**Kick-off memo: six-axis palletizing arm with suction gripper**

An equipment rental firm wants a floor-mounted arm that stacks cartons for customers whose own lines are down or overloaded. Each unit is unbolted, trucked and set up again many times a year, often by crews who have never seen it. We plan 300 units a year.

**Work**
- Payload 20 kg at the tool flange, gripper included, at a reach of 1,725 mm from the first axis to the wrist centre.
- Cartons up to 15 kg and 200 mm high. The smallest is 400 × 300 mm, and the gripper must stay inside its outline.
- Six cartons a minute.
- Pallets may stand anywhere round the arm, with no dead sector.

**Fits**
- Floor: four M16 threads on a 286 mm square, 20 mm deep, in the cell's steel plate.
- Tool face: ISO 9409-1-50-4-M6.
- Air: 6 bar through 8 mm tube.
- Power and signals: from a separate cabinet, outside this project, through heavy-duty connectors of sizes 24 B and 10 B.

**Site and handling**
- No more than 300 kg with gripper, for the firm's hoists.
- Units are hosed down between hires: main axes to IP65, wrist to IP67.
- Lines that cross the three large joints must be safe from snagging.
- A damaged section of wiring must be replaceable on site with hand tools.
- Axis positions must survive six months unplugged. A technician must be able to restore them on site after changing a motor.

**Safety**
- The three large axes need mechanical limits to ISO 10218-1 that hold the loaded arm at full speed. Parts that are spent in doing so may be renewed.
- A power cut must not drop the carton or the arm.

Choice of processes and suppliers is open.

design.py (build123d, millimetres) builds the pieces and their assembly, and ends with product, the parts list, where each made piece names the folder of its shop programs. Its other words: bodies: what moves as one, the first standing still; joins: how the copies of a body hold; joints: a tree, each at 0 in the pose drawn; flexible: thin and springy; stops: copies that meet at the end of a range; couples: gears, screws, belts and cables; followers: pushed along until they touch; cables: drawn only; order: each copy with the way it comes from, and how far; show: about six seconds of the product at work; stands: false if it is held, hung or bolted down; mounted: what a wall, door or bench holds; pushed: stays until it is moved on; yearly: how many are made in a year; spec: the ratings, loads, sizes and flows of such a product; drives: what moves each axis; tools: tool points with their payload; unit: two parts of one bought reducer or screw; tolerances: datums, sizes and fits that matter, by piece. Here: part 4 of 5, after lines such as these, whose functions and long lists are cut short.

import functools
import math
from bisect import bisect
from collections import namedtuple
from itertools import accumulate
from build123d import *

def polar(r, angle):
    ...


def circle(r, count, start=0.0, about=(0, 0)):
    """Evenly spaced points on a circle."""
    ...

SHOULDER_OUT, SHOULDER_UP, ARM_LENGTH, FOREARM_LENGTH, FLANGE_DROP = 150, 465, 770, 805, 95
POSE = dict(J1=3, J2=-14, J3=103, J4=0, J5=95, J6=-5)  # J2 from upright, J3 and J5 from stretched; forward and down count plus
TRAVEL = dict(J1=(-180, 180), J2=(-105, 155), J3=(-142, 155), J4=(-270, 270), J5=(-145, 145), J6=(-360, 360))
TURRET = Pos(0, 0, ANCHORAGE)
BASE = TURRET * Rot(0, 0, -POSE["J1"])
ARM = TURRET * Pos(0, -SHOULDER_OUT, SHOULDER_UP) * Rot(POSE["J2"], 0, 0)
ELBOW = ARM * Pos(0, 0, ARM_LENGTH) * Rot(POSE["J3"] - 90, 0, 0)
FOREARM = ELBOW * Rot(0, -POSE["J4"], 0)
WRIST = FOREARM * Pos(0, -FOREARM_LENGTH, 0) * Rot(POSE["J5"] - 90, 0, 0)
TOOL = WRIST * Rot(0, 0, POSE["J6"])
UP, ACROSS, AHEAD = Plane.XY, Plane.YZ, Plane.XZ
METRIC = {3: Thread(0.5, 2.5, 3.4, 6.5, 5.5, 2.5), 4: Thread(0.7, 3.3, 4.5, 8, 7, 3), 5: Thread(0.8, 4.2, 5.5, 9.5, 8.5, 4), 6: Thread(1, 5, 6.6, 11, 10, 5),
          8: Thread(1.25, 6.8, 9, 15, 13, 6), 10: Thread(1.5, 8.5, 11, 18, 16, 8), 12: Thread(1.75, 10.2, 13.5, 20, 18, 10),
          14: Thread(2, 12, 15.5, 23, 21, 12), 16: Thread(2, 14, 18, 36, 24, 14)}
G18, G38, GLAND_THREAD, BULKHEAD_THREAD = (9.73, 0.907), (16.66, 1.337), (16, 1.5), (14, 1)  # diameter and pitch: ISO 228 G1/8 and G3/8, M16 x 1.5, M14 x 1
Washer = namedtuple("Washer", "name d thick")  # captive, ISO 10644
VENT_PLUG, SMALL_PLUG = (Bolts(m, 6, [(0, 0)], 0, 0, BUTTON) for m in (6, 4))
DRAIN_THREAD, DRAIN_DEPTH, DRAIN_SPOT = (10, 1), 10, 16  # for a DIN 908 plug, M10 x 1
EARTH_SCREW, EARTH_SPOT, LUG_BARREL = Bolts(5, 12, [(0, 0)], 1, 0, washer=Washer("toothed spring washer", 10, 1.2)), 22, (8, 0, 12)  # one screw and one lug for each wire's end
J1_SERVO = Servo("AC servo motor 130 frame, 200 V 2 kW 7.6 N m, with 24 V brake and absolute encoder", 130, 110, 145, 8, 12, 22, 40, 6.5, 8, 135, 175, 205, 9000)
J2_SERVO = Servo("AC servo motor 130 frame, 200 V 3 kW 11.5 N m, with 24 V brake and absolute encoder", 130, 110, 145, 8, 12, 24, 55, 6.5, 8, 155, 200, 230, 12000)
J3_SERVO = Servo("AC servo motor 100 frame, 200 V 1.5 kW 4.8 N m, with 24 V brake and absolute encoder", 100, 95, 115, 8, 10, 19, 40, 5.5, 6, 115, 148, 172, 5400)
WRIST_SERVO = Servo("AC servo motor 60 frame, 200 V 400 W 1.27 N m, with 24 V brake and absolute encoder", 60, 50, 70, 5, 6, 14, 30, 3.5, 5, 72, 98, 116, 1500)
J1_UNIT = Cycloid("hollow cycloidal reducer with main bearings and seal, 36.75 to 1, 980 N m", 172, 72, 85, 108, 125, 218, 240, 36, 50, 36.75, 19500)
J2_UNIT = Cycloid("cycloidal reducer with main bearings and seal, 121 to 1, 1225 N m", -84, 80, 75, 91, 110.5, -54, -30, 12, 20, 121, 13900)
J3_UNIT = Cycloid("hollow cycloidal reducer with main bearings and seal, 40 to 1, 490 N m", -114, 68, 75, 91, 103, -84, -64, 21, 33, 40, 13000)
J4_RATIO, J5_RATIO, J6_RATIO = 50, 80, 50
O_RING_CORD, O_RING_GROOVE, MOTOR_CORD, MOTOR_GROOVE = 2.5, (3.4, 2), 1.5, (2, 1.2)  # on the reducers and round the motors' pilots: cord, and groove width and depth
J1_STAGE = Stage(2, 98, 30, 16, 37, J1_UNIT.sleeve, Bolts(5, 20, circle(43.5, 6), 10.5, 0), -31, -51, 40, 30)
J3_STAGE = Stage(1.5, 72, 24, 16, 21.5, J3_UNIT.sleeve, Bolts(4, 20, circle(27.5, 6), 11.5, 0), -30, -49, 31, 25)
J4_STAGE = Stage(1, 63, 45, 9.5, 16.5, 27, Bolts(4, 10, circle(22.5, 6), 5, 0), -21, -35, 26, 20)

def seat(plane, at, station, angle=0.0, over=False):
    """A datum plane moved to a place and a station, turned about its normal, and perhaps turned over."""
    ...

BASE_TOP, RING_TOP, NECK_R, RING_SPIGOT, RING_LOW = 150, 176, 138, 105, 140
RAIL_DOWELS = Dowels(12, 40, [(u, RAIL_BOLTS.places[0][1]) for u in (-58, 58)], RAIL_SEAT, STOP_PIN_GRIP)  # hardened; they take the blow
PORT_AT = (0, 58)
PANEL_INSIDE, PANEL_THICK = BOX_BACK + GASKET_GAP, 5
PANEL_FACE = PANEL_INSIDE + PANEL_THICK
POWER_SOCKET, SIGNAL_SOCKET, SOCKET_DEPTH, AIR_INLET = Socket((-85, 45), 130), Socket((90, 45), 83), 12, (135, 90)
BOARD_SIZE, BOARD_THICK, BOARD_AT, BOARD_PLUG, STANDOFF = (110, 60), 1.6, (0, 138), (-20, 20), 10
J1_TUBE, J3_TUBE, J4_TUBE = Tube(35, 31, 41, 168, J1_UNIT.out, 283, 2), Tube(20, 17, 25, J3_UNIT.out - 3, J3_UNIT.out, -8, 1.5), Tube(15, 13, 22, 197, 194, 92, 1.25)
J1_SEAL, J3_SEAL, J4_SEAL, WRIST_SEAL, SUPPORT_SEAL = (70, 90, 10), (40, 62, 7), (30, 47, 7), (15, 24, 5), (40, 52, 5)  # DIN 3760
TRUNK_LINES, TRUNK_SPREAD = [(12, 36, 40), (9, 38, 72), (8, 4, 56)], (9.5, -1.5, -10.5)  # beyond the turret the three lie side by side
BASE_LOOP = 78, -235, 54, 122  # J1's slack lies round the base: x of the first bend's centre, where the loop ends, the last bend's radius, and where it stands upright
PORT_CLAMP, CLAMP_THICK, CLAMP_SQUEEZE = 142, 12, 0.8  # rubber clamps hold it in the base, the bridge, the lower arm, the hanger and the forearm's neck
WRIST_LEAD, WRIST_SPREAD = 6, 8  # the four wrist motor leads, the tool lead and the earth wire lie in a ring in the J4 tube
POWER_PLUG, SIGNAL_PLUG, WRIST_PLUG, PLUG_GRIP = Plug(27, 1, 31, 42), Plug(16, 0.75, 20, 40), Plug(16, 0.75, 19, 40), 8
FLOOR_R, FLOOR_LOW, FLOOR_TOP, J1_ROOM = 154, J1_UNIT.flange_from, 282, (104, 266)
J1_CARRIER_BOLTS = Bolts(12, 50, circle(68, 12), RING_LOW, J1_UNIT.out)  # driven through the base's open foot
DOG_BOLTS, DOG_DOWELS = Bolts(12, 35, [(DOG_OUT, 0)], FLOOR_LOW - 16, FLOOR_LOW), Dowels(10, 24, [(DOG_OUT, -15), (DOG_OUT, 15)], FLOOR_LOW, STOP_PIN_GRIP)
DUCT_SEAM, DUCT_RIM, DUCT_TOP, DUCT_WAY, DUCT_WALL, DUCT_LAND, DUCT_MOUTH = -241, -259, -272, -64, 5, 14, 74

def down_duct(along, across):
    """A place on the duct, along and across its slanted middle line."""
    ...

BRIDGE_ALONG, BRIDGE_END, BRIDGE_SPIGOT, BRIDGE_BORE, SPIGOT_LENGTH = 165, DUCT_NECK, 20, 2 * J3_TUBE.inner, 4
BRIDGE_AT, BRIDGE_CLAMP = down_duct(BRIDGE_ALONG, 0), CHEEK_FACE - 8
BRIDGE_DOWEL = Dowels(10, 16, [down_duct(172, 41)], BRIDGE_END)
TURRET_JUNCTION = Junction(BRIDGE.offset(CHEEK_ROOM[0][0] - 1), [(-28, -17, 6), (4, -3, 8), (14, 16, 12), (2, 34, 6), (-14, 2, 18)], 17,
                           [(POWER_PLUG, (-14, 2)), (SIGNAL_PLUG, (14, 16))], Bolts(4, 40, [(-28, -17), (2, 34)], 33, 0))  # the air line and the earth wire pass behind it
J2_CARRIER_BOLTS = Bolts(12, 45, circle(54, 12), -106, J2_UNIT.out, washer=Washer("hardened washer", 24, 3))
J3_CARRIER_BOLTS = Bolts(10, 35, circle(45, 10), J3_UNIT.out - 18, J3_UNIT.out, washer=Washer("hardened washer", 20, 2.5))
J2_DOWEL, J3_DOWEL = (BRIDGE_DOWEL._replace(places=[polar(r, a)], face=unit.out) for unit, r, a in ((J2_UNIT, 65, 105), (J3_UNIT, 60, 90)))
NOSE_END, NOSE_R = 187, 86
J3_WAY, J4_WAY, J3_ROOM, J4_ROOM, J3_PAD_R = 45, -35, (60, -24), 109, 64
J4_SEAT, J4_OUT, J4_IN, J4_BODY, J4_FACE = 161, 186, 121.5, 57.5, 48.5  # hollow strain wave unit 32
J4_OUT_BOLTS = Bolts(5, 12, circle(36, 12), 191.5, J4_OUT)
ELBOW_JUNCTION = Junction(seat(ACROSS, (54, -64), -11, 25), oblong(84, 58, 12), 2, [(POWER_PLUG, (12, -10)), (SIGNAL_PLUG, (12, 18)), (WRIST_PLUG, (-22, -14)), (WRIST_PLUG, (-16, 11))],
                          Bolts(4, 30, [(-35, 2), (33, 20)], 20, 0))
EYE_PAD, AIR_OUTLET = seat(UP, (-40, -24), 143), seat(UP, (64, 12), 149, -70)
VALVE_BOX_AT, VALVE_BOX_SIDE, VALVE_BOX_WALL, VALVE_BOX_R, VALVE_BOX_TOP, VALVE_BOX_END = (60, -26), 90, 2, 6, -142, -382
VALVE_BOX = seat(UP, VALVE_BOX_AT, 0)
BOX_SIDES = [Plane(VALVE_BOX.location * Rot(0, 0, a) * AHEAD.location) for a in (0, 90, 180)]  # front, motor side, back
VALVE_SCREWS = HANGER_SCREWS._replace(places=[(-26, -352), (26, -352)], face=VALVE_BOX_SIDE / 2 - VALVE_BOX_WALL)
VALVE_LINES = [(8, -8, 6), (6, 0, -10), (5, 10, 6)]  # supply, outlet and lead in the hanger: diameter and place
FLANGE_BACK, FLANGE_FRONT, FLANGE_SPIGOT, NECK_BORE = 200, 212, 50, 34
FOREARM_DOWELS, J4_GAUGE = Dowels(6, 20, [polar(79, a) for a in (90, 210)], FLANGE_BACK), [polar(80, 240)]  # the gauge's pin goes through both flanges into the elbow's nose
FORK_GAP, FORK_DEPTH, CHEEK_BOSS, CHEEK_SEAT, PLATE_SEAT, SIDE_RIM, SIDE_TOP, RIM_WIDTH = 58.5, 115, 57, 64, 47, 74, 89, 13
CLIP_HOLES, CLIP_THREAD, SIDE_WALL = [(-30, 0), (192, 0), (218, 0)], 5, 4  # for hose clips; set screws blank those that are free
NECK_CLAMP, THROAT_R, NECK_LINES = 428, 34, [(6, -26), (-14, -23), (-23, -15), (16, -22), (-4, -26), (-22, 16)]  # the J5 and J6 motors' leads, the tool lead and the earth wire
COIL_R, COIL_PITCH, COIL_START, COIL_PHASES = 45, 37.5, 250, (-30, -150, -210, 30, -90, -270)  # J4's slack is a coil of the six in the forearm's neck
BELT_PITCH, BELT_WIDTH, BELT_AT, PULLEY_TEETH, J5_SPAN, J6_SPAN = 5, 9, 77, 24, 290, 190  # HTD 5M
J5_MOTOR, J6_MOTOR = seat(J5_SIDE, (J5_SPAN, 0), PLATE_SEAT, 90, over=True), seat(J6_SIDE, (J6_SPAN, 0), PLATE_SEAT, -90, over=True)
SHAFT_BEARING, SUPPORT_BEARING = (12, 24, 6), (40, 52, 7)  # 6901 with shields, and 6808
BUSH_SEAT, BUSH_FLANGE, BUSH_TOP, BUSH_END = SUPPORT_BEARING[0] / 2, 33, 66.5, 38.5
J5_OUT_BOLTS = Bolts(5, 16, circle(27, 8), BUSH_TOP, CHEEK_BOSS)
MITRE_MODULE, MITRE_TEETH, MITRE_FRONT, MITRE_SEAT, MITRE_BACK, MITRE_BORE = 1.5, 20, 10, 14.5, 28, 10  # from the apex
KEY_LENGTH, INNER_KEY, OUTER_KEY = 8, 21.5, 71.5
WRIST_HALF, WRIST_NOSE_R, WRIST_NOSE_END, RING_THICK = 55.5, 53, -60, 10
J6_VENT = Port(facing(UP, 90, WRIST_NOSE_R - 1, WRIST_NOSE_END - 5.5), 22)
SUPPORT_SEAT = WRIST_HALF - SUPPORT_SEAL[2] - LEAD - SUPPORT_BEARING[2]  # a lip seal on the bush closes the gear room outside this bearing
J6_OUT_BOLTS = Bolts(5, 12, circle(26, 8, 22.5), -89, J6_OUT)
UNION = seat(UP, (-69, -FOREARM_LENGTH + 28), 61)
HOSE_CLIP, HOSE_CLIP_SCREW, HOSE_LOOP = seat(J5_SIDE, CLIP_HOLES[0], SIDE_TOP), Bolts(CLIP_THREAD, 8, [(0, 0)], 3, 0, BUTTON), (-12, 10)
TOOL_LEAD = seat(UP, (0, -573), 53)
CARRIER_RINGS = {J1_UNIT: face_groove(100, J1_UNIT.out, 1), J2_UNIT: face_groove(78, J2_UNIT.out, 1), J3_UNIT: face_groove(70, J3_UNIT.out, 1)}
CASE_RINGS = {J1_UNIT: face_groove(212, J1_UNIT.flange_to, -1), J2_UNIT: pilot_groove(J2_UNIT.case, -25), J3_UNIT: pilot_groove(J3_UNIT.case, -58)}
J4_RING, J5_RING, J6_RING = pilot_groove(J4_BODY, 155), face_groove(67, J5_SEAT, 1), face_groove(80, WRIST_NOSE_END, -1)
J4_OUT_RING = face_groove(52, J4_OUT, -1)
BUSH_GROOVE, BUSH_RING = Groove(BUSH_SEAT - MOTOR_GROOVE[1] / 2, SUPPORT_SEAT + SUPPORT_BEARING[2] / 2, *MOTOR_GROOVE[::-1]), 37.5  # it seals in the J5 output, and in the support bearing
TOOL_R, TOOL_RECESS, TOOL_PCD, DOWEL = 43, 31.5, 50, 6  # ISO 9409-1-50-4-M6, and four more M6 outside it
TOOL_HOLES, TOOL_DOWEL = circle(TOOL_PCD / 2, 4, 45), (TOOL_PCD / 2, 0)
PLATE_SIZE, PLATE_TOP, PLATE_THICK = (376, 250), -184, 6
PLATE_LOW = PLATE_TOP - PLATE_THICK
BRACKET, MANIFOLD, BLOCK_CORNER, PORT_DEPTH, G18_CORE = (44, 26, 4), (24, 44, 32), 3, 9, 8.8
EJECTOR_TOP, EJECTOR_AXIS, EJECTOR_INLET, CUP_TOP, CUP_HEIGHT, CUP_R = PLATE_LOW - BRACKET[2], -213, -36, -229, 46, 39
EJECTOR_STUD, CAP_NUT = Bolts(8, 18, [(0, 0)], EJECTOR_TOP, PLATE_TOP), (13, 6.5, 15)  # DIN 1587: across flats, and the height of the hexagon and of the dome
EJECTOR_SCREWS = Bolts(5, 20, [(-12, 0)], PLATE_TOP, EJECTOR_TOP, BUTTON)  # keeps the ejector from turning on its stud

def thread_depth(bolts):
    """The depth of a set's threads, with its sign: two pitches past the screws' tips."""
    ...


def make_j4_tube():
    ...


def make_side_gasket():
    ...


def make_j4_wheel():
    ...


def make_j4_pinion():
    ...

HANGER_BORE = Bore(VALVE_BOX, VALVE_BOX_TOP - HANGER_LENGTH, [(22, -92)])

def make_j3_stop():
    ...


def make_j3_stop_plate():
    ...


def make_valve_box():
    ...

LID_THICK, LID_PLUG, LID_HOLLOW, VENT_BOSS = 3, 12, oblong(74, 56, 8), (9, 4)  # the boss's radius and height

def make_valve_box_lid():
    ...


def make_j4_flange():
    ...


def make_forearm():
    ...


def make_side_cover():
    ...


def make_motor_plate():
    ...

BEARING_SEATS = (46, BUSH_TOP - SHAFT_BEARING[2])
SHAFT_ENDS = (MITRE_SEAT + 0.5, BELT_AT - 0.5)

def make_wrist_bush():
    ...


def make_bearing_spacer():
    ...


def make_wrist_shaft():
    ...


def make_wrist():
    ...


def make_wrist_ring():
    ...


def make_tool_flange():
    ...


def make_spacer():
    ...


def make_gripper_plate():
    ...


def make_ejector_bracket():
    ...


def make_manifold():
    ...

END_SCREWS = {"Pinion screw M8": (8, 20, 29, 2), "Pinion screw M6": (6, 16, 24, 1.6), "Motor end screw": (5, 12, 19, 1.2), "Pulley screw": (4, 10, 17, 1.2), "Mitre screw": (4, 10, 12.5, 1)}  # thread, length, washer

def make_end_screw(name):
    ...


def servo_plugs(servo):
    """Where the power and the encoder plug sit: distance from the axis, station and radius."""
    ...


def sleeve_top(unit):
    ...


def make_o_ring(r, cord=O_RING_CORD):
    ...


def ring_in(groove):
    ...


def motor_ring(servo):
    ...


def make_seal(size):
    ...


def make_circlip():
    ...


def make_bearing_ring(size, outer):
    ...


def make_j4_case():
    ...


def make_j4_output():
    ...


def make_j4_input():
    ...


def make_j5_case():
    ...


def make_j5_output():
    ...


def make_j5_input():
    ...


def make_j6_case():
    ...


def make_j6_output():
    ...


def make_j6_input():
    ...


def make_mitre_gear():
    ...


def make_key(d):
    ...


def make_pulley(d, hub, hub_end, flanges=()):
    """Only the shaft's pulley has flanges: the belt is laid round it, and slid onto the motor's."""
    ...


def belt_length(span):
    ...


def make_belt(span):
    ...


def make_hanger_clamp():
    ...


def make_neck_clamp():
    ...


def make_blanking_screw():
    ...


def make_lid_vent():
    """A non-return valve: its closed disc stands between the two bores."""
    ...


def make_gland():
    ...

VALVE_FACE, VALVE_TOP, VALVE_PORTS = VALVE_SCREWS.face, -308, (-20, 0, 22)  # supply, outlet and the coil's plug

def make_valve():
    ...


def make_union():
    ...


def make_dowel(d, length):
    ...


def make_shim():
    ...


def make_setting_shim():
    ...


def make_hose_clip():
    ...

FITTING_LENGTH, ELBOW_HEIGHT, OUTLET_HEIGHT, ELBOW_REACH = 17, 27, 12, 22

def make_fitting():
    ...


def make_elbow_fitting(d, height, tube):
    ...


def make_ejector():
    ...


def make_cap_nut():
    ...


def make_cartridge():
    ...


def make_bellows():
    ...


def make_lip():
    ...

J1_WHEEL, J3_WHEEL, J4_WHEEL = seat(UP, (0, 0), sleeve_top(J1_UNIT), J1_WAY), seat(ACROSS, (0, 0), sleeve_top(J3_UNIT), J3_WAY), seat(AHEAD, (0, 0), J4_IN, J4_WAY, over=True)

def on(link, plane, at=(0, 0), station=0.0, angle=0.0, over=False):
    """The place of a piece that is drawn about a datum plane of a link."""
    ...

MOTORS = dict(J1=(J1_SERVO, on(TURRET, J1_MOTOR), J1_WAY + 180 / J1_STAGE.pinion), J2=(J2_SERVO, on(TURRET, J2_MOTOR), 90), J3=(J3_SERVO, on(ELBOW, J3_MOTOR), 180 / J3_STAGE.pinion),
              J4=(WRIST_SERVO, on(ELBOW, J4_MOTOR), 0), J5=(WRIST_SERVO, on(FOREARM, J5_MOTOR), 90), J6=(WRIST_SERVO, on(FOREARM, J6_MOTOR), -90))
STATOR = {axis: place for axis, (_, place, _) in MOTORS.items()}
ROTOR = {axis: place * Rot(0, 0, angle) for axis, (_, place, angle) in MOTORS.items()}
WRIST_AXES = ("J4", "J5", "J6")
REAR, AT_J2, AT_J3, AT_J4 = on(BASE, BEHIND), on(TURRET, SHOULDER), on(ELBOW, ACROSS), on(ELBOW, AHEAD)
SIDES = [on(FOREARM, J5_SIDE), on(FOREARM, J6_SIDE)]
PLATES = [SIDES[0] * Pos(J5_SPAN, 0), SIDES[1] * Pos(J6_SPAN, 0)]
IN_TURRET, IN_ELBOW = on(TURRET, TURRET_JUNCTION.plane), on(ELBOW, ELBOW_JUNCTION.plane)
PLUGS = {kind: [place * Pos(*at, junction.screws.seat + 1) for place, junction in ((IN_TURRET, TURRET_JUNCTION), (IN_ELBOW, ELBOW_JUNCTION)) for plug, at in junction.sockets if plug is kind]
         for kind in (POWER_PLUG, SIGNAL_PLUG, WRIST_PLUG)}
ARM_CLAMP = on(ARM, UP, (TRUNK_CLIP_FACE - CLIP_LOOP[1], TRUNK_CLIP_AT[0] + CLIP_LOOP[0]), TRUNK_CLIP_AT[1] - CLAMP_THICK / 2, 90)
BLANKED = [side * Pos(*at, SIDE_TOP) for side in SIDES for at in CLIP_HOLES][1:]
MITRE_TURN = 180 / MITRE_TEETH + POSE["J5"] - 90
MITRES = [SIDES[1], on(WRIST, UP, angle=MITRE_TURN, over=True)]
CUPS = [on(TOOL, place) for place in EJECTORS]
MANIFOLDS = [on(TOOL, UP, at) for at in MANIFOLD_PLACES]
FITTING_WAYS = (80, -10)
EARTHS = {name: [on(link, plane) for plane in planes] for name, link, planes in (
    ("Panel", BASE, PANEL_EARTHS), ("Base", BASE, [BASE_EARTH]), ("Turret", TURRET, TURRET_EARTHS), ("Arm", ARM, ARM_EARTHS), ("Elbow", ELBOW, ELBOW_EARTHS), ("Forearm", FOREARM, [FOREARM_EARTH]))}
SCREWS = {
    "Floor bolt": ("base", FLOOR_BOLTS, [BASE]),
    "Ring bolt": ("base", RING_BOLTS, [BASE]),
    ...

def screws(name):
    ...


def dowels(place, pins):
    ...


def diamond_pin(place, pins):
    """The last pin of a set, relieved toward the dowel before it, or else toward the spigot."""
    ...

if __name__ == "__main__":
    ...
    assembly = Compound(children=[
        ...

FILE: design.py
        AT_J4 * make_j3_stop(),  # J3 stop-1
        AT_J4 * make_j3_stop_plate(),  # J3 stop plate-1
        on(ELBOW, VALVE_BOX, station=HANGER_BORE.mouth) * make_hanger_clamp(),  # Hanger clamp-1
        ELBOW * make_valve_box(),  # Valve box-1
        ELBOW * make_valve_box_lid(),  # Valve box lid-1
        on(ELBOW, VALVE_BOX, station=VALVE_BOX_END - LID_THICK, over=True) * make_lid_vent(),  # Lid vent-1
        on(ELBOW, BOX_SIDES[0]) * make_valve(),  # Valve-1
        on(ELBOW, AIR_OUTLET) * make_elbow_fitting(BULKHEAD_THREAD[0], OUTLET_HEIGHT, 6),  # Air outlet-1
        on(FOREARM, TOOL_LEAD) * make_gland(),  # Gland-1
        AT_J4 * make_j4_case(),  # J4 reducer case-1
        on(FOREARM, AHEAD) * make_j4_output(),  # J4 reducer output-1
        on(AT_J4, UP, angle=J4_WAY) * make_j4_input(),  # J4 reducer input-1
        AT_J4 * ring_in(J4_RING),  # J4 case O-ring-1
        on(FOREARM, AHEAD) * ring_in(J4_OUT_RING),  # J4 output O-ring-1
        STATOR["J4"] * motor_ring(WRIST_SERVO),  # J4 motor O-ring-1
        on(ELBOW, J4_WHEEL) * make_j4_wheel(),  # J4 wheel-1
        ROTOR["J4"] * make_j4_pinion(),  # J4 pinion-1
        *[on(ROTOR[axis], UP, station=-WRIST_SERVO.shaft_length - 0.5, over=True) * make_end_screw("Motor end screw") for axis in WRIST_AXES],  # Motor end screw
        on(FOREARM, AHEAD) * make_j4_flange(),  # J4 flange-1
        on(FOREARM, AHEAD) * make_j4_tube(),  # J4 tube-1
        dowels(on(FOREARM, AHEAD), FOREARM_DOWELS)[0],  # Forearm dowel-1
        diamond_pin(on(FOREARM, AHEAD), FOREARM_DOWELS),  # Forearm diamond pin-1
        on(FOREARM, AHEAD, station=NECK_CLAMP) * make_neck_clamp(),  # Neck clamp-1
        FOREARM * make_forearm(),  # Forearm-1
        *[side * make_side_gasket() for side in SIDES],  # Side gasket
        *[side * make_side_cover() for side in SIDES],  # Side cover
        *[place * make_blanking_screw() for place in BLANKED],  # Blanking screw
        *[place * make_motor_plate() for place in PLATES],  # Motor plate
        *[place * make_pulley(WRIST_SERVO.shaft, 24, PLATE_SEAT + WRIST_SERVO.shoulder) for place in PLATES],  # Motor pulley
        *[side * make_pulley(SHAFT_BEARING[0], 17.5, BUSH_TOP + 0.5, flanges=(1, -1)) for side in SIDES],  # Shaft pulley
        *[side * make_shim() for side in SIDES],  # Shim
        SIDES[0] * make_belt(J5_SPAN),  # J5 belt-1
        SIDES[1] * make_belt(J6_SPAN),  # J6 belt-1
        *[side * make_wrist_bush() for side in SIDES],  # Wrist bush
        *[side * Pos(0, 0, BUSH_GROOVE.station) * make_o_ring((BUSH_RING + MOTOR_CORD) / 2, MOTOR_CORD) for side in SIDES],  # Bush O-ring
        *[side * Pos(0, 0, BUSH_END) * make_seal(WRIST_SEAL) for side in SIDES],  # Wrist seal
        *[side * Pos(0, 0, BEARING_SEATS[0]) * make_circlip() for side in SIDES],  # Circlip
        *[side * make_bearing_spacer() for side in SIDES],  # Bearing spacer
        *[side * make_wrist_shaft() for side in SIDES],  # Wrist shaft
        *[side * make_setting_shim() for side in SIDES],  # Setting shim
        *[side * Pos(0, 0, INNER_KEY) * make_key(MITRE_BORE) for side in SIDES],  # Inner key
        *[side * Pos(0, 0, OUTER_KEY) * make_key(SHAFT_BEARING[0]) for side in SIDES],  # Outer key
        *[side * Pos(0, 0, at) * make_bearing_ring(SHAFT_BEARING, False) for side in SIDES for at in BEARING_SEATS],  # Shaft bearing inner
        *[side * Pos(0, 0, at) * make_bearing_ring(SHAFT_BEARING, True) for side in SIDES for at in BEARING_SEATS],  # Shaft bearing outer
        SIDES[1] * Pos(0, 0, SUPPORT_SEAT) * make_bearing_ring(SUPPORT_BEARING, False),  # Support bearing inner-1
        SIDES[1] * Pos(0, 0, SUPPORT_SEAT) * make_bearing_ring(SUPPORT_BEARING, True),  # Support bearing outer-1
        SIDES[1] * Pos(0, 0, WRIST_HALF - SUPPORT_SEAL[2]) * make_seal(SUPPORT_SEAL),  # Support seal-1
        on(FOREARM, UNION) * make_union(),  # Hose union-1
        on(FOREARM, HOSE_CLIP) * make_hose_clip(),  # Hose clip-1
        WRIST * make_wrist(),  # Wrist-1
        on(WRIST, ACROSS) * make_j5_case(),  # J5 reducer case-1
        SIDES[0] * make_j5_output(),  # J5 reducer output-1
        SIDES[0] * make_j5_input(),  # J5 reducer input-1
        on(WRIST, ACROSS) * ring_in(J5_RING),  # J5 case O-ring-1
        WRIST * make_j6_case(),  # J6 reducer case-1
        WRIST * ring_in(J6_RING),  # J6 case O-ring-1
        TOOL * make_j6_output(),  # J6 reducer output-1
        on(WRIST, UP, angle=MITRE_TURN) * make_j6_input(),  # J6 reducer input-1
        *[place * make_mitre_gear() for place in MITRES],  # Mitre gear
        *[on(place, UP, station=MITRE_SEAT, over=True) * make_end_screw("Mitre screw") for place in (*MITRES, SIDES[0])],  # Mitre screw
        *[side * Pos(0, 0, BELT_AT + 0.5) * make_end_screw("Pulley screw") for side in SIDES],  # Pulley screw
        WRIST * make_wrist_ring(),  # Wrist ring-1
        TOOL * make_tool_flange(),  # Tool flange-1
        TOOL * Pos(*TOOL_DOWEL, -FLANGE_DROP - 6) * make_dowel(DOWEL, 16),  # Dowel-1
        TOOL * make_spacer(),  # Spacer-1
        TOOL * make_gripper_plate(),  # Gripper plate-1
        *[place * make_ejector_bracket() for place in CUPS],  # Ejector bracket
        *[place * make_ejector() for place in CUPS],  # Ejector
        *[place * make_cartridge() for place in CUPS],  # Ejector cartridge
        *[place * Pos(0, 0, PLATE_TOP) * make_cap_nut() for place in CUPS],  # Cap nut
        *[place * make_bellows() for place in CUPS],  # Cup bellows
        *[place * make_lip() for place in CUPS],  # Cup lip
        *[place * make_manifold() for place in MANIFOLDS],  # Manifold
        *[on(place, ACROSS, (0, EJECTOR_AXIS), EJECTOR_INLET, over=True) * make_fitting() for place in CUPS],  # Ejector fitting
        *[on(place, ACROSS, (0, EJECTOR_AXIS), way * MANIFOLD[0] / 2, over=way < 0) * make_fitting() for place in MANIFOLDS for way in (1, -1)],  # Manifold fitting
        *[on(place, UP, station=PLATE_LOW, angle=way) * make_elbow_fitting(G18[0], ELBOW_HEIGHT, 8) for place, way in zip(MANIFOLDS, FITTING_WAYS)],  # Elbow fitting
        *screws("Floor bolt"),  # Floor bolt
        *screws("Ring bolt"),  # Ring bolt
        *screws("Rail bolt"),  # Rail bolt
        *screws("J1 carrier bolt"),  # J1 carrier bolt
        *screws("Foot screw"),  # Foot screw
        *screws("Box bolt"),  # Box bolt
        *screws("Panel screw"),  # Panel screw
        *screws("Socket screw"),  # Socket screw
        *screws("Signal socket screw"),  # Signal socket screw
        *screws("Battery screw"),  # Battery screw
        *screws("Panel earth screw"),  # Panel earth screw
        *screws("Base earth screw"),  # Base earth screw
        *screws("Turret earth screw"),  # Turret earth screw
        *screws("Arm earth screw"),  # Arm earth screw
        *screws("Elbow earth screw"),  # Elbow earth screw
        *screws("Forearm earth screw"),  # Forearm earth screw
        *screws("Turret vent screw"),  # Turret vent screw
        *screws("Elbow vent screw"),  # Elbow vent screw
        *screws("Wrist vent screw"),  # Wrist vent screw
        *screws("J6 vent screw"),  # J6 vent screw
        *screws("Board screw"),  # Board screw
        *screws("Turret bolt"),  # Turret bolt
        *screws("Dog bolt"),  # Dog bolt
        *screws("J1 motor bolt"),  # J1 motor bolt
        *screws("J2 motor bolt"),  # J2 motor bolt
        *screws("J2 case bolt"),  # J2 case bolt
        *screws("Sling bolt"),  # Sling bolt
        *screws("Hatch screw"),  # Hatch screw
        *screws("Bridge bolt"),  # Bridge bolt
        *screws("Turret junction screw"),  # Turret junction screw
        *screws("Duct screw"),  # Duct screw
        *screws("J2 stop screw"),  # J2 stop screw
        *screws("Zero screw"),  # Zero screw
        *screws("J2 carrier bolt"),  # J2 carrier bolt
        *screws("J3 carrier bolt"),  # J3 carrier bolt
        *screws("Hub screw"),  # Hub screw
        *screws("Hub plug"),  # Hub plug
        *screws("Trunk clip screw"),  # Trunk clip screw
        *screws("Access screw"),  # Access screw
        *screws("J3 case bolt"),  # J3 case bolt
        *screws("J3 motor bolt"),  # J3 motor bolt
        *screws("J4 motor bolt"),  # J4 motor bolt
        *screws("J4 case bolt"),  # J4 case bolt
        *screws("Dome screw"),  # Dome screw
        *screws("Rear screw"),  # Rear screw
        *screws("Junction screw"),  # Junction screw
        *screws("J3 stop screw"),  # J3 stop screw
        *screws("Hanger screw"),  # Hanger screw
        *screws("Lid screw"),  # Lid screw
        *screws("Valve screw"),  # Valve screw
        *screws("J1 wheel screw"),  # J1 wheel screw
        *screws("J3 wheel screw"),  # J3 wheel screw
        *screws("J4 wheel screw"),  # J4 wheel screw
        *screws("J4 output bolt"),  # J4 output bolt
        *screws("Forearm bolt"),  # Forearm bolt
        *screws("Side screw"),  # Side screw
        *screws("Plate screw"),  # Plate screw
        *screws("Wrist motor bolt"),  # Wrist motor bolt
        *screws("J5 output bolt"),  # J5 output bolt
        *screws("Bush screw"),  # Bush screw
        *screws("Union screw"),  # Union screw
        *screws("Hose clip screw"),  # Hose clip screw
        *screws("Cheek plug"),  # Cheek plug
        *screws("J5 case bolt"),  # J5 case bolt
        *screws("J6 case bolt"),  # J6 case bolt
        *screws("J6 output bolt"),  # J6 output bolt
        *screws("Flange plug"),  # Flange plug
        *screws("Spacer bolt"),  # Spacer bolt
        *screws("Plate bolt"),  # Plate bolt
        *screws("Ejector screw"),  # Ejector screw
        *screws("Manifold screw"),  # Manifold screw
    ])


# ================================================================ product
CREAM, GOLD = "#dedac4 paint", "#d9a31c anodised aluminium"
ALUMINIUM, GEAR_STEEL = "aluminium 6061-T6", "case-hardening steel 16MnCr5"
URETHANE = "TPU"  # the buffers of J1 and J2 and the saddle of J3 are 70 Shore D, which takes 20 J/cm3 and 80 MPa when squeezed to half
CAST_ALUMINIUM = "aluminium A356"  # the foundry heat-treats it to T6 before it is milled


def point(place, *at):
    return [round(c, 3) for c in (place * Pos(*at)).position]


def way(place, *along):
    return [round(c, 6) for c in ((place * Pos(*along)).position - place.position).normalized()]


def one(*names):
    return [name if name.startswith("@") or name.rpartition("-")[2].isdigit() else f"{name}-1" for name in names]


def some(name, count, first=1):
    return [f"{name}-{k}" for k in range(first, first + count)]


def every(name):
    _, bolts, places = SCREWS[name]
    return some(name, len(places) * len(bolts.places))


def thread(d, start, end, pitch=None, male=False):
    return {"male": male, "d": d, "pitch": pitch or METRIC[d].pitch, "from": list(start), "to": list(end)}


def threads(bolts, plane=UP, depth=None):
    return [thread(bolts.m, *(point(plane.location, *at, bolts.face + t) for t in (0, depth or thread_depth(bolts)))) for at in bolts.places]


def socket_threads(junction):
    face = junction.screws.seat + 1
    return [thread(kind.thread, (*at, face + PLUG_GRIP), (*at, face), kind.pitch, True) for kind, at in junction.sockets]


def made(material, finish, *names):
    return {name: {"folder": name.lower().replace(" ", "_"), "material": material, "finish": finish} for name in names}


def bought(name, material, finish, grams, threads=()):
    return {"bought": name, "material": material, "finish": finish, "grams": round(grams, 1), **({"threads": list(threads)} if threads else {})}


def close_holes(pins, plane, side, size, zone):
    """The size and position of a set of dowels' holes, on one side of their joint."""
    return {"features": [{"at": point(plane.location, *at, pins.face + side * pins.length / 4), "d": pins.d, "size": size, "position": zone} for at in pins.places]}


def washer_screw(m, length, washer):
    return bought(f"socket screw M{m} x {length}, 12.9, with captive {washer.name} {washer.d}", "steel", "blackened steel", (m * m * (length + 2 * m) + washer.d ** 2 * washer.thick) / 180,
                  [thread(m, (0, 0, 0), (0, 0, washer.thick - length), male=True)])


def servo_pieces(title, servo):
    end = thread(servo.end_screw, (0, 0, -servo.shaft_length), (0, 0, 2.5 * servo.end_screw - servo.shaft_length))
    return {f"{title} motor stator": bought(servo.name, "steel", "black paint", 0.56 * servo.grams), f"{title} motor rotor": bought(servo.name, "steel", "bright steel", 0.24 * servo.grams, [end]),
            f"{title} motor brake": bought(servo.name, "steel", "black paint", 0.17 * servo.grams), f"{title} motor encoder": bought(servo.name, "aluminium", "black paint", 0.03 * servo.grams)}


def reducer_pieces(axis, name, grams, output, case_threads, output_threads, input_threads, finish="blackened steel"):
    case, out, sleeve = (grams * share for share in ((0.6, 0.22, 0.18) if axis in WRIST_AXES else (0.42, 0.55, 0.03) if axis == "J2" else (0.45, 0.48, 0.07)))
    return {f"{axis} reducer case": bought(name, "alloy steel", finish, case, case_threads), f"{axis} reducer {output}": bought(name, "alloy steel", "bright steel", out, output_threads),
            f"{axis} reducer input": bought(name, "alloy steel", "bright steel", sleeve, input_threads)}


def o_ring(groove):
    return {"bought": f"ORING {2 * groove.r - O_RING_CORD:g}x{O_RING_CORD}"}


def motor(axis):
    """The copies of an axis's motor: stator, brake, encoder and rotor."""
    title, k = ("Wrist", WRIST_AXES.index(axis) + 1) if axis in WRIST_AXES else (axis, 1)
    return [f"{title} motor {part}-{k}" for part in ("stator", "brake", "encoder", "rotor")]


def reducer(axis):
    """The copies of an axis's reducer: case, output and input."""
    return one(*(f"{axis} reducer {part}" for part in ("case", "output" if axis in WRIST_AXES else "carrier", "input")))


def hinge(name, parent, child, place, along=(0, 0, 1)):
    travel = {"range": [end - POSE[name] for end in TRAVEL[name]]} if name in TRAVEL else {}
    return {"name": name, "type": "hinge", "on": parent, "moves": child, "at": point(place, 0, 0, 0), "axis": way(place, *along), **travel}

def put(names, place=TURRET, along=(0, 0, 1), travel=60):
    return {"put": one(*names) if isinstance(names, list) else one(names), "from": way(place, *along), "travel": travel}


def steer(names, place, *moves):
    """A step whose way in has several straight moves, given from its place outward."""
    return {"put": one(*names), "path": [point(Location((0, 0, 0), place.orientation), *move) for move in moves]}


def drive_in(name, k=0, clear=12):
    """The step that drives in one pattern of a set of screws."""
    _, bolts, places = SCREWS[name]
    return put(some(name, len(bolts.places), 1 + k * len(bolts.places)), places[k], DOWN if bolts.face > bolts.seat else OUT, bolts.length + clear)


def group(name, first, *steps):
    return {"group": name, "steps": [{"put": one(*first) if isinstance(first, list) else one(first)}, *steps]}


def bearing(k):
    return [f"Shaft bearing inner-{k}", f"Shaft bearing outer-{k}"]


def lead(d, finish, *runs):
    """A cable or hose through runs of (body, frame, points)."""
    spots = [(body, Vector(point(frame, *at))) for body, frame, points in runs for at in points]
    chords = [(b - a) / (b - a).length ** 2 for (_, a), (_, b) in zip(spots, spots[1:])]
    ways = [(a + b).normalized() for a, b in zip(chords[:1] + chords, chords + chords[-1:])]
    return {"d": d, "finish": finish, "through": [[body, list(at), [round(c, 3) for c in along]] for (body, at), along in zip(spots, ways)]}


def service_loop(start, end, layer, top, bend):
    """A run from the back of the panel (x, y, z) up and over to a place on the box's front. Its slack lets the panel come 150 off, wired."""
    (x0, y0, z0), (x1, y1, z1), r = start, end, (start[0] - end[0]) / 2
    rise = [(x0, layer + bend - u, z0 + bend - v) for u, v in (polar(bend, a) for a in (90, 60, 30, 0))]
    fall = [(x1, layer - bend + u, z1 + bend - v) for u, v in (polar(bend, a) for a in (0, 30, 60, 90))]
    return "base", BASE, [start, *rise, *((x1 + r + u, layer, top + abs(v)) for u, v in (polar(r, a) for a in range(0, 181, 30))), *fall, end]


def from_socket(line, *runs):
    d, x, z = line
    socket, middle, layer, top, bend = (POWER_SOCKET, 74.5, 205, 108, 38.5) if z < PORT_AT[1] else (SIGNAL_SOCKET, -39, 195, 113, 29)
    return lead(d, BLACK, service_loop((2 * middle - x, SOCKET_BACK, socket.at[1]), (x, PORT_BACK, z), layer, top, bend), *riser(line), *runs)


def lugs(name):
    first = 1 + sum(len(EARTHS[before]) for before in list(EARTHS)[:list(EARTHS).index(name)])
    return some("Earth lug", len(EARTHS[name]), first)


def lug(name, k=0):
    """The run that ends in an earth lug."""
    return SCREWS[f"{name} earth screw"][0], EARTHS[name][k], [(*LUG_BARREL[:2], LUG_BARREL[2] + 8), LUG_BARREL]


def barrel(plane):
    return point(plane.location, *LUG_BARREL)


def earth(name, clear):
    """The steps that screw on a link's earth lugs."""
    return put(lugs(name), EARTHS[name][0], OUT, clear), *(drive_in(f"{name} earth screw", k, clear) for k in range(len(EARTHS[name])))


def backward(run):
    return *run[:2], run[2][::-1]


def plug(axis, k, side, lead_in=25):
    """The run that ends in a motor's power (0) or encoder (1) plug."""
    out, station, r = servo_plugs(MOTORS[axis][0])[k]
    body = {"J1": "turret", "J2": "turret", "J3": "elbow", "J4": "elbow"}.get(axis, "forearm")
    return body, STATOR[axis], [(out, side * (2 * r + lead_in), station), (out, side * 2 * r, station)]


def coupling(kind, k, aside=(0, 0)):
    """The run that ends in a plug on one of the junctions."""
    return "elbow" if k or kind is WRIST_PLUG else "turret", PLUGS[kind][k], [(*aside, kind.length + 2), (*aside, kind.length)]


def pigtail(u, v):
    """The run that starts from the elbow's junction."""
    return "elbow", IN_ELBOW, [(u, v, ELBOW_JUNCTION.screws.seat + rise) for rise in (0, 6)]


def riser(line):
    """From the port's clamp round the base and up the J1 tube: J1 twists over 1 m of it."""
    (_, x, z), (aside, end, inward, upright) = line, BASE_LOOP
    r, start, high = math.hypot(aside, PORT_CLAMP) - aside + x, math.degrees(math.atan2(PORT_CLAMP, aside)), upright - z
    level = [*((aside + u, PORT_CLAMP + v) for u, v in (polar(aside - x, 180 + start * k / 2) for k in range(2))), *(polar(r, start + (end - start) * k / 20) for k in range(20))]
    curl = lambda angle: tuple(a + b for a, b in zip(polar(inward, end), polar(r - inward, end - angle)))
    flat = 180 - math.degrees((upright - PORT_AT[1]) / (r - inward))
    rise = [(*curl(flat + math.degrees(along / (r - inward))), upright - drop) for drop, along in (polar(high, a) for a in range(0, 91, 18))]
    return (("base", BASE, [*((*at, z) for at in (*level, *(curl(flat * k / 3) for k in range(3)))), *rise, (*rise[-1][:2], RING_LOW)]),
            ("turret", TURRET, [(*rise[-1][:2], FLOOR_TOP - drop) for drop in (16, 8)]))


def through_duct(u, v, across, outside=0):
    """From a way of the bridge's clamp through the duct to the J2 hub."""
    clamped = [(BRIDGE_AT[0] + u, BRIDGE_AT[1] + v, BRIDGE_CLAMP - x) for x in (0, CLAMP_THICK, 40)]
    r, middle = 40, DUCT_RIM + 40.5
    bends = [(s + along, middle - drop) for s, angles in ((BRIDGE_ALONG + 2 - r, (0, 30, 60, 90)), (DUCT_MOUTH - 2, (90, 115))) for along, drop in (polar(r + outside, a) for a in angles)]
    return "turret", AT_J2, [*clamped, *((*down_duct(s, across), x) for s, x in ((bends[0][0], middle + 28), *bends))]


def round_hub(aside, inward=0):
    """A loose loop in the lower hub, laid untwisted at the middle of J2's range: J2 twists about 0.8 m between its clamps."""
    return [(x + inward, y + polar(aside, way)[0], z + polar(aside, way)[1]) for x, y, z, way in HUB_LOOP]


def trunk(k):
    """One of three lines side by side: through the bridge, the duct, J2, the lower arm and J3."""
    e = TRUNK_SPREAD[k]
    return through_duct(-e, 0, -e), ("lower arm", ARM, [*round_hub(e), *((x, y - e, z) for x, y, z in UP_THE_ARM), *((x, -e, ARM_LENGTH) for x in THROUGH_J3)])


def to_valve(k):
    """Through a way of the hanger's clamp, down to one of the valve's ports."""
    return (("elbow", on(ELBOW, VALVE_BOX), [(*VALVE_LINES[k][1:], z) for z in (-112, HANGER_BORE.mouth + CLAMP_THICK, HANGER_BORE.mouth)]),
            ("elbow", VALVE, [(VALVE_PORTS[k], VALVE_TOP + z, VALVE_FACE - 11) for z in (20, 0)]))


def through_neck(k):
    """Through the J4 tube and round the coil to the neck's clamp: J4 twists over 1.5 m of it."""
    (x, z), start = NECK_LINES[k], COIL_PHASES[k]
    end = 3 * 360 + math.degrees(math.atan2(z, x)) % 360
    spot = lambda r, angle, station: (polar(r, angle)[0], -station, polar(r, angle)[1])
    coil = [(COIL_R, angle, COIL_START + COIL_PITCH * (angle - start) / 360) for angle in (start + (end - 60 - start) * step / 24 for step in range(25))]
    tube = [spot(WRIST_SPREAD, start - 80, station) for station in (J4_TUBE.end - 2, J4_TUBE.end + 4, NOSE_END, FLANGE_BACK)]
    turns = [(15, start - 75, 221), (32, start - 44, 240), *coil, (36, end - 22, (coil[-1][2] * 2 + NECK_CLAMP) / 3)]
    return ("elbow", ELBOW, tube[:2]), ("forearm", FOREARM, [*tube[2:], *(spot(*at) for at in turns), (x, -NECK_CLAMP, z), (x, -NECK_CLAMP - CLAMP_THICK, z)])


def to_wrist(axis, k, side, way):
    """From the junction by a way across the elbow, through J4 and under a motor of the forearm, round it and back into its plug.
    That leaves 125 of slack: the motor is plugged outside the forearm, and then slid in."""
    line, (high, station, _) = 2 * (axis == "J6") + k, servo_plugs(WRIST_SERVO)[k]
    lane, (end, middle, _) = NECK_LINES[line][0], point((J5_MOTOR, J6_MOTOR)[axis == "J6"].location, 0, 0, station)
    low, bend = -36, 3 * WRIST_LEAD + 3
    around = [(lane, -486, low), (lane, middle - 14, low), *((lane, middle - 27 + u, low + bend + v) for u, v in (polar(bend, a) for a in (270, 240, 210, 180))),
              *((end + (lane - end) * share, middle - 27 + polar(bend, a)[0], high - bend + polar(bend, a)[1]) for a, share in ((180, 0.65), (150, 0.35), (120, 0.1)))]
    return lead(WRIST_LEAD, BLACK, backward(coupling(WRIST_PLUG, axis == "J6", PLUG_LEADS[k])), ("elbow", ELBOW, way), *through_neck(line), ("forearm", FOREARM, around), plug(axis, k, side, 12))


def hank(k):
    """A point of the tool lead's spare length, twelve to each long loop. The loops lie on each other behind, and in two layers in front."""
    half, step = divmod(k, 6)
    loop, front = (k - 5) // 12, half % 2
    u, v = polar(25 + 7 * (loop // 2), 180 * half + 45 * min(step, 4))
    along = (-1) ** half * 81 * (step < 5)
    high, low = 104 - 7 * loop, 75 - 7 * (loop % 2)
    return u - along / 6 + 4, v + along - 659, (high + low) / 2 if step == 5 else low if front else high


OUT, DOWN = (0, 0, 1), (0, 0, -1)
BLACK, HOSE, EARTH_WIRE = "black rubber", "#e9e7de plastic", "#9ab52a plastic"
VALVE, AT_UNION = on(ELBOW, BOX_SIDES[0]), on(FOREARM, UNION)
SOCKET_BACK, PORT_BACK = PANEL_FACE - SOCKET_DEPTH, PORT_CLAMP + CLAMP_THICK
# J2's slack: x, y and z in the lower arm, and the direction in which the lines lie side by side
HUB_LOOP = [(-236, 2, 2, 230), (-208, -36, 10, 290), (-178, -57, -19, 350), (-155, -39, -57, 50), (-143, 14, -68, 105), (-150, 57, -35, 160), (-156, 53, 40, 210), (-144, 11, 97, 220)]
UP_THE_ARM = [*(point(ARM.inverse() * ARM_CLAMP, 0, 0, z) for z in (0, CLAMP_THICK)), (-156, -4, 350), (-190, 0, 510), (-204, 0, 640), (-200, 0, 720), (-182, 0, 755)]
THROUGH_J3 = (J3_CARRIER_BOLTS.seat - 4, J3_TUBE.back, -20)
PLUG_LEADS = circle(3.8, 3)  # up to three leads leave a wrist plug
FITTING_THREAD = [thread(G18[0], (0, 0, 0), (0, 0, -5.5), G18[1], True)]
EJECTOR_NAME, CUP_NAME = "vacuum ejector with nozzle cartridge, 6 bar, -75 kPa, G1/8 and G3/8", "bellows suction cup 78 mm, polyurethane, G3/8 male"
SUPPORT_NAME = "thin section bearing 40 x 52 x 7, radial, sealed, C3, 3.4 kN"
GEARING = dict(J1=J1_UNIT.ratio * J1_STAGE.wheel / J1_STAGE.pinion, J2=J2_UNIT.ratio, J3=J3_UNIT.ratio * J3_STAGE.wheel / J3_STAGE.pinion, J4=J4_RATIO * J4_STAGE.wheel / J4_STAGE.pinion, J5=J5_RATIO, J6=J6_RATIO)
# The motor's rated N m, the gearing's efficiency, the reducer's rated and peak N m, to which the controller limits the motor, and degrees a second (3,800 to 5,100 rpm at the motors).
# So the wrist's load may have a moment of 44 N m about J4 and J5, and 27 N m about J6: 20 kg up to 220 from J5. The speeds are those of the unloaded arm.
RATINGS = dict(J1=(7.6, 0.8, 980, 2150, 190), J2=(11.5, 0.8, 1225, 3060, 205), J3=(4.8, 0.8, 490, 1225, 210), J4=(1.27, 0.68, 76, 180, 400), J5=(1.27, 0.62, 44, 96, 360), J6=(1.27, 0.6, 27, 69, 610))
BODIES = {
    "base": [],
    "J1 stop": one("J1 stop"),
    "turret": one("Turret", "J1 reducer case", "J1 seal", *motor("J1")[:3], *motor("J2")[:3], *some("Main motor O-ring", 2), "J2 reducer case", "J1 case O-ring", "J2 case O-ring", "Hatch gasket",
                  "Turret hatch", "Grommet", "Duct", "Trunk clamp-1", "J2 dust seal", "Duct gasket", "Duct cover", *some("J2 stop", 2), *some("J2 stop plate", 2),
                  "Zero plate", "Grease nipple-1", *lugs("Turret"), "J1 dog", *some("Dog pin", 2), "Main dowel-1", "Drain plug-2", "Turret junction", "Power plug-1", "Signal plug-1"),
    "lower arm": one("Lower arm", "J2 reducer carrier", "J2 carrier O-ring", "J3 reducer carrier", "J3 carrier O-ring", "J3 tube", "Trunk clamp-2", "Hub gasket", "Hub cover", "Access gasket", "Access plate",
                     *some("Grease nipple", 2, 2), *lugs("Arm"), "Trunk clip", *some("Hub diamond pin", 2)),
    "elbow": one("Elbow", "J3 reducer case", "J4 reducer case", "J3 seal", "J4 seal", *motor("J3")[:3], *motor("J4")[:3], "Harness junction", "Dome gasket", "Dome", "Rear cover", "J3 stop",
                 "Rear gasket", "J3 case O-ring", "J4 case O-ring", "J3 motor O-ring", "J4 motor O-ring", "Grease nipple-4", *lugs("Elbow"), "Hanger clamp",
                 "Valve box", "Valve box lid", "Lid vent", "Valve", "Air outlet", "J3 stop plate", "Power plug-2", "Signal plug-2", *some("Wrist plug", 2)),
    "forearm": one("Forearm", "J4 reducer output", "J4 flange", "J4 tube", "Neck clamp", *motor("J5")[:3], *motor("J6")[:3], "J5 belt", "J6 belt", "J5 reducer output", "Support bearing inner", "Hose union", "Hose clip", "Gland",
                   *lugs("Forearm"), "J4 output O-ring", *some("Blanking screw", len(BLANKED)), *some("Shaft bearing outer", 4), "Forearm dowel", "Forearm diamond pin",
                   *(copy for name in ("Side gasket", "Side cover", "Motor plate", "Wrist bush", "Bush O-ring", "Wrist seal", "Circlip") for copy in some(name, 2))),
    "wrist": one("Wrist", "J5 reducer case", "J6 reducer case", "J5 case O-ring", "J6 case O-ring", "Support bearing outer", "Support seal", "Wrist ring", "Grease nipple-5"),
    "tool": one("J6 reducer output", "Tool flange", "Dowel", "Spacer", "Gripper plate", *some("Manifold", 2), *some("Elbow fitting", 2),
                *(copy for name in ("Ejector bracket", "Ejector", "Ejector cartridge", "Cap nut", "Cup bellows", "Cup lip", "Ejector fitting", "Manifold fitting") for copy in some(name, 4))),
    "J1 input": one("J1 reducer input", "J1 wheel"),
    "J1 rotor": one(motor("J1")[3], "J1 pinion", "Pinion screw M8"),
    "J2 rotor": one(motor("J2")[3], "J2 reducer input", "Pinion screw M8-2"),
    "J3 input": one("J3 reducer input", "J3 wheel"),
    "J3 rotor": one(motor("J3")[3], "J3 pinion", "Pinion screw M6"),
    "J4 input": one("J4 reducer input", "J4 wheel"),
    "J4 rotor": one(motor("J4")[3], "J4 pinion", "Motor end screw-1"),
    "J5 rotor": one(motor("J5")[3], "Motor pulley-1", "Motor end screw-2"),
    "J6 rotor": one(motor("J6")[3], "Motor pulley-2", "Motor end screw-3"),
    **{body: one(*more, *(f"{name}-{k}" for name in ("Wrist shaft", "Bearing spacer", "Shaft pulley", "Shim", "Setting shim", "Pulley screw", "Inner key", "Outer key")), *some("Shaft bearing inner", 2, 2 * k - 1))
       for k, body, more in ((1, "J5 input", ["J5 reducer input", "Mitre screw-3"]), (2, "J6 shaft", ["Mitre gear-1", "Mitre screw-1"]))},
    "J6 input": one("J6 reducer input", "Mitre gear-2", "Mitre screw-2"),
}

product = {
    "name": "Six-axis palletizing arm, 20 kg, with vacuum gripper",
    "yearly": 300,
    "pieces": {
        **made("cast iron", CREAM, "Base"),
        **made("ductile iron", CREAM, "Turret"),
        **made(CAST_ALUMINIUM, CREAM, "Connector box", "Duct", "Duct cover", "Lower arm", "Hub cover", "Elbow", "Dome", "Forearm", "Side cover", "Wrist"),
        **made("steel C45", CREAM, "Base ring"),
        **made("alloy steel 42CrMo4", CREAM, "J1 dog", "J1 stop rail"),
        **made("alloy steel 42CrMo4", "blackened steel", "J1 stop"),
        **made("steel C45", "blackened steel", "Tool flange", "Bearing spacer"),
        **made("steel C45", "bright steel", "J1 tube", "J3 tube", "J4 tube"),
        **made(URETHANE, "#e0a018 rubber", "J1 buffer", "J2 stop", "J3 stop"),
        **made("mild steel S235", "blackened steel", "J2 stop plate"),
        **made("alloy steel 42CrMo4", "bright steel", "Wrist shaft", "Wrist bush"),
        **made(GEAR_STEEL, "bright steel", "J1 wheel", "J1 pinion", "J3 wheel", "J3 pinion", "J4 wheel", "J4 pinion"),
        **made("mild steel S235", "zinc steel", "Connector panel", "Battery hatch", "J3 stop plate", "Motor plate"),
        **made("aluminium 5052-H32", CREAM, "Turret hatch", "Access plate", "Rear cover", "Zero plate", "Foot plate"),
        **made(ALUMINIUM, CREAM, "J4 flange", "Wrist ring"),
        **made("aluminium 6063-T6", "#e8e8de paint", "Valve box"),
        **made(ALUMINIUM, "#e8e8de paint", "Valve box lid"),
        **made(ALUMINIUM, GOLD, "Spacer", "Gripper plate"),
        **made(ALUMINIUM, "aluminium", "Ejector bracket", "Manifold"),
        **made("rubber NBR", BLACK, "Panel gasket", "Battery gasket", "Duct gasket", "Hub gasket", "Dome gasket", "Rear gasket", "Side gasket"),
        **made("foam", BLACK, "Hatch gasket", "Access gasket", "Foot gasket"),
        **made("FR4", "#1d6b3a plastic", "Battery board"),
        **servo_pieces("J1", J1_SERVO), **servo_pieces("J2", J2_SERVO), **servo_pieces("J3", J3_SERVO), **servo_pieces("Wrist", WRIST_SERVO),
        **reducer_pieces("J1", J1_UNIT.name, J1_UNIT.grams, "carrier", [], threads(J1_CARRIER_BOLTS), threads(J1_STAGE.screws, UP.offset(sleeve_top(J1_UNIT))), CREAM),
        **reducer_pieces("J2", J2_UNIT.name, J2_UNIT.grams, "carrier", [], threads(J2_CARRIER_BOLTS), []),
        **reducer_pieces("J3", J3_UNIT.name, J3_UNIT.grams, "carrier", [], threads(J3_CARRIER_BOLTS), threads(J3_STAGE.screws, UP.offset(sleeve_top(J3_UNIT)))),
        **reducer_pieces("J4", "strain wave reducer, size 32 with hollow input shaft, crossed roller bearing and seals, 50 to 1, 76 N m", 4360, "output", [], threads(J4_OUT_BOLTS),
                         threads(J4_STAGE.screws, seat(UP, (0, 0), J4_IN, over=True))),
        **reducer_pieces("J5", "strain wave reducer, flat unit 25 with crossed roller bearing and seal, 80 to 1, 44 N m", 1200, "output", [], threads(J5_OUT_BOLTS), []),
        **reducer_pieces("J6", "strain wave reducer, flat unit 25 with input shaft, crossed roller bearing and seal, 50 to 1, 27 N m", 1400, "output", threads(SMALL_PLUG, J6_VENT.plane), threads(J6_OUT_BOLTS),
                         [thread(4, (0, 0, -SHAFT_ENDS[0]), (0, 0, -SHAFT_ENDS[0] - 10))]),
        **{f"{axis} carrier O-ring": o_ring(groove) for axis, groove in zip(POSE, CARRIER_RINGS.values())},
        **{f"{axis} case O-ring": o_ring(groove) for axis, groove in zip(POSE, (*CASE_RINGS.values(), J4_RING, J5_RING, J6_RING))},
        **{f"{title} motor O-ring": {"bought": f"ORING {servo.spigot}x{MOTOR_CORD}"} for title, servo in (("Main", J1_SERVO), ("J3", J3_SERVO), ("J4", WRIST_SERVO))},
        "J4 output O-ring": o_ring(J4_OUT_RING), "Bush O-ring": {"bought": f"ORING {BUSH_RING}x{MOTOR_CORD}"},
        "J2 dust seal": bought("V-ring axial lip seal, type L, for shafts of 155 to 165, nbr", "rubber NBR", BLACK, 18),
        "Blanking screw": {"bought": f"ISO4026 M{CLIP_THREAD}x{SIDE_WALL}", "finish": "blackened steel"},
        **{f"{axis} seal": bought("rotary shaft seal {} x {} x {}, type A, nbr".format(*size), "rubber NBR", BLACK, size[1] * size[2] / 30)
           for axis, size in (("J1", J1_SEAL), ("J3", J3_SEAL), ("J4", J4_SEAL), ("Wrist", WRIST_SEAL), ("Support", SUPPORT_SEAL))},
        "Circlip": {**bought("bore circlip DIN 472 24 x 1.2, groove 25.2 x 1.3", "spring steel", "blackened steel", 1.4), "flexible": True},
        "Shaft bearing inner": {"bought": "BEARING 6901"}, "Shaft bearing outer": {"bought": "BEARING 6901"},
        "Support bearing inner": bought(SUPPORT_NAME, "bearing steel", "bright steel", 13), "Support bearing outer": bought(SUPPORT_NAME, "bearing steel", "bright steel", 20),
        "Mitre gear": bought("mitre gear, module 1.5, 20 teeth, hardened, bore 10, keyway", "steel C45", "bright steel", 42),
        "Motor pulley": bought("timing pulley HTD 5M, 24 teeth, 9 mm belt, no flanges, bore 14, keyway", "aluminium 6061", "aluminium", 45),
        "Shaft pulley": bought("timing pulley HTD 5M, 24 teeth, 9 mm belt, two flanges, bore 12, keyway", "aluminium 6061", "aluminium", 32),
        **{f"{axis} belt": {**bought(f"timing belt round-tooth 5 mm, 9 wide, endless, {belt_length(span)} long", "rubber", BLACK, 0.03 * belt_length(span)), "flexible": True}
           for axis, span in (("J5", J5_SPAN), ("J6", J6_SPAN))},
        "Inner key": bought("parallel key DIN6885 A 3 x 3 x 8, steel C45", "steel C45", "bright steel", 0.5),
        "Outer key": bought("parallel key DIN6885 A 4 x 4 x 8, steel C45", "steel C45", "bright steel", 0.9),
        "Shim": bought("shim ring 12 x 16 x 0.5", "steel", "bright steel", 0.3),
        "Setting shim": bought("shim ring 10 x 14 x 0.5", "steel", "bright steel", 0.3),
        "Dowel": {"bought": "ISO2338 6x16"},
        **{name: {"bought": f"ISO2338 {pins.d}x{pins.length}"} for name, pins in (("Main dowel", BRIDGE_DOWEL), ("Forearm dowel", FOREARM_DOWELS))},
        **{name: bought(f"hardened dowel pin {pins.d} m6 x {pins.length}, steel, ISO 8734", "bearing steel", "bright steel", pins.d ** 2 * pins.length / 165)
           for name, pins in (("J1 stop pin", RAIL_DOWELS), ("Dog pin", DOG_DOWELS))},
        **{name: bought(f"hardened and ground diamond dowel pin {pins.d} s6 x {pins.length}, steel", "bearing steel", "bright steel", pins.d ** 2 * pins.length / 190)
           for name, pins in (("Hub diamond pin", J2_DOWEL), ("Forearm diamond pin", FOREARM_DOWELS))},
        "Drain plug": bought("screw plug DIN908 M10x1, steel, hexagon socket 5", "mild steel S235", "blackened steel", 7.3, [thread(DRAIN_THREAD[0], (0, 0, 0), (0, 0, -8), DRAIN_THREAD[1], True)]),
        "Trunk clip": bought("P-clip 34 mm, band 15 wide, steel, M6", "steel", "zinc steel", 20),
        "Gland": {"bought": "GLAND M16"},
        "Grommet": bought("slit cable grommet, four ways, groove 86 x 46 x 4, EPDM", "rubber", BLACK, 48),
        "Port clamp": bought("slit strain-relief cable clamp insert 96 x 60, eight ways, EPDM", "rubber", BLACK, 72),
        "Trunk clamp": bought("slit strain-relief cable clamp insert 34, four ways, EPDM", "rubber", BLACK, 10),
        "Hanger clamp": bought("slit strain-relief cable clamp insert 44, three ways, EPDM", "rubber", BLACK, 20),
        "Neck clamp": bought("slit strain-relief cable clamp insert 68, six ways, EPDM", "rubber", BLACK, 48),
        "Grease nipple": bought("cone-head grease fitting M6, straight", "steel", "zinc steel", 3, [thread(6, (0, 0, 0), (0, 0, -5.5), male=True)]),
        "Power socket": bought("heavy-duty panel connector size 24 B, keyed, 400 V, six modules: 4 contacts of 70 A, 6 of 40 A, 24 of 10 A, and earth", "aluminium", "grey paint", 420),
        "Signal socket": bought("heavy-duty panel connector size 10 B, keyed, 42 contacts, 250 V 10 A", "aluminium", "grey paint", 190),
        "Turret junction": bought("harness junction box, potted, with a power and a signal socket, 400 V 25 A", "PA6", "black plastic", 90, socket_threads(TURRET_JUNCTION)),
        "Harness junction": bought("harness junction box, potted, with four sockets and strain relief for 5 leads, 400 V 25 A", "PA6", "black plastic", 160, socket_threads(ELBOW_JUNCTION)),
        **{name: bought(f"circular connector plug M{kind.thread}, straight, keyed, {contacts}", "brass", "nickel", kind.d ** 2 / 11, [thread(kind.thread, (0, 0, 0), (0, 0, PLUG_GRIP), kind.pitch)])
           for name, kind, contacts in (("Power plug", POWER_PLUG, "250 V, 4 contacts of 25 A and 16 of 10 A"), ("Signal plug", SIGNAL_PLUG, "60 V, 24 contacts of 3 A"),
                                        ("Wrist plug", WRIST_PLUG, "250 V, 8 contacts of 10 A and 6 of 3 A"))},
        "Earth lug": bought("ring terminal M5, 6 mm2, bent 90 degrees", "copper", "tin", 2),
        "Standoff": bought("hexagon standoff M3 x 10, male and female", "brass", "brass", 2,
                           [thread(3, (0, 0, 0), (0, 0, -6)), thread(3, (0, 0, -STANDOFF), (0, 0, -STANDOFF - PANEL_THICK), male=True)]),
        "Air inlet": bought("push-in bulkhead union M14 x 1, 8 mm tube, 10 bar", "brass", "nickel", 22, [thread(BULKHEAD_THREAD[0], (0, 0, 0), (0, 0, -5), BULKHEAD_THREAD[1], True)]),
        "Valve": bought("pneumatic solenoid valve 3/2, 24 V DC 2 W, open at rest, with pressure and flow switch and push-in ports", "aluminium", "aluminium", 190, threads(VALVE_SCREWS)),
        "Hose union": bought("push-in Y union, 6 mm to two 8 mm tubes, with fixing hole", "PBT", HOSE, 14),
        "Hose clip": bought("screw-on hose clip, 6 mm, M5", "PA6", "white plastic", 3),
        "Lid vent": bought("exhaust non-return valve G1/8 male, spring-closed, opens outward at 0.05 bar", "brass", "nickel", 11, FITTING_THREAD),
        "Air outlet": bought("push-in bulkhead elbow M14 x 1, 6 mm tube, 10 bar", "brass", "nickel", 24, [thread(BULKHEAD_THREAD[0], (0, 0, 0), (0, 0, -5.5), BULKHEAD_THREAD[1], True)]),
        **{name: bought("compact push-in connector G1/8, 8 mm tube, 10 bar", "brass", "nickel", 13, FITTING_THREAD) for name in ("Ejector fitting", "Manifold fitting")},
        "Elbow fitting": bought("long push-in elbow G1/8, 8 mm tube, swivelling, 10 bar", "brass", "nickel", 22, FITTING_THREAD),
        "Ejector": bought(EJECTOR_NAME, "PA6", "#e2e0da plastic", 55, [*threads(EJECTOR_SCREWS), thread(G18[0], (EJECTOR_INLET, 0, EJECTOR_AXIS), (EJECTOR_INLET + 7, 0, EJECTOR_AXIS), G18[1]),
                                                                       thread(G38[0], (0, 0, CUP_TOP), (0, 0, CUP_TOP + 10), G38[1]),
                                                                       thread(EJECTOR_STUD.m, (0, 0, EJECTOR_TOP), (0, 0, EJECTOR_TOP + EJECTOR_STUD.length), male=True)]),
        "Cap nut": bought("domed cap nut DIN1587 M8, steel", "steel", "zinc steel", 9, [thread(EJECTOR_STUD.m, (0, 0, 0), (0, 0, 11))]),
        "Ejector cartridge": bought(EJECTOR_NAME, "PA6", "#17468c plastic", 15),
        "Cup bellows": bought(CUP_NAME, "TPU", "#1f8f3f rubber", 35, [thread(G38[0], (0, 0, CUP_TOP), (0, 0, CUP_TOP + 8), G38[1], True)]),
        "Cup lip": bought(CUP_NAME, "TPU", BLACK, 15),
        **{name: washer_screw(m, length, Washer("washer", *washer)) for name, (m, length, *washer) in END_SCREWS.items()},
        **{name: washer_screw(*bolts[:2], bolts.washer) if bolts.washer.d else {"bought": f"{bolts.kind} M{bolts.m}x{bolts.length}", "finish": "blackened steel" if bolts.m > 6 else "zinc steel"}
           for name, (_, bolts, _) in SCREWS.items()},
    },
    "bodies": {body: copies + [copy for name in SCREWS if SCREWS[name][0] == body for copy in every(name)] for body, copies in BODIES.items()},
    "joins": [
        # The cable clamps and grommets are slit rubber, closed round the harness and pushed home with it
        ["J1 seal-1", "Turret-1", "press"], ["J3 seal-1", "Elbow-1", "press"], ["J4 seal-1", "Elbow-1", "press"], ["Dowel-1", "Tool flange-1", "press"],
        *([f"{name}-{k}", host, "press"] for k in (1, 2) for name, host in (("Wrist seal", f"Wrist bush-{k}"), ("J1 stop pin", "Base-1"), ("Dog pin", "J1 dog-1"), ("Hub diamond pin", "Lower arm-1"))),
        ["Main dowel-1", "Duct-1", "press"], ["Forearm dowel-1", "J4 flange-1", "press"], ["Forearm diamond pin-1", "J4 flange-1", "press"],
        *([f"{stop}-{k}", f"{stop} plate-{k}", "glue"] for stop, k in (("J2 stop", 1), ("J2 stop", 2), ("J3 stop", 1))),
        ["Port clamp-1", "Base-1", "press"], ["Trunk clamp-1", "Turret-1", "press"], ["Trunk clamp-2", "Trunk clip-1", "press"], ["Hanger clamp-1", "Elbow-1", "press"], ["Neck clamp-1", "Forearm-1", "press"],
        ["Grommet-1", "Turret hatch-1", "press"], ["Support seal-1", "Wrist-1", "press"], *([buffer, "J1 stop rail-1", "glue"] for buffer in some("J1 buffer", 2)),
        *([screw, f"Side cover-{k // len(CLIP_HOLES) + 1}", "glue"] for k, screw in enumerate(some("Blanking screw", len(BLANKED)), 1)),  # locked by their thread sealant
        ["J2 dust seal-1", "Duct-1", "press"],  # stretched onto its neck
        ["J1 tube-1", "Base ring-1", "press"], ["J3 tube-1", "Lower arm-1", "press"], ["J4 tube-1", "J4 flange-1", "press"],
        ["Support bearing outer-1", "Wrist-1", "press"], *([bearing(k)[0], f"Wrist shaft-{(k + 1) // 2}", "press"] for k in range(1, 5)),
    ],
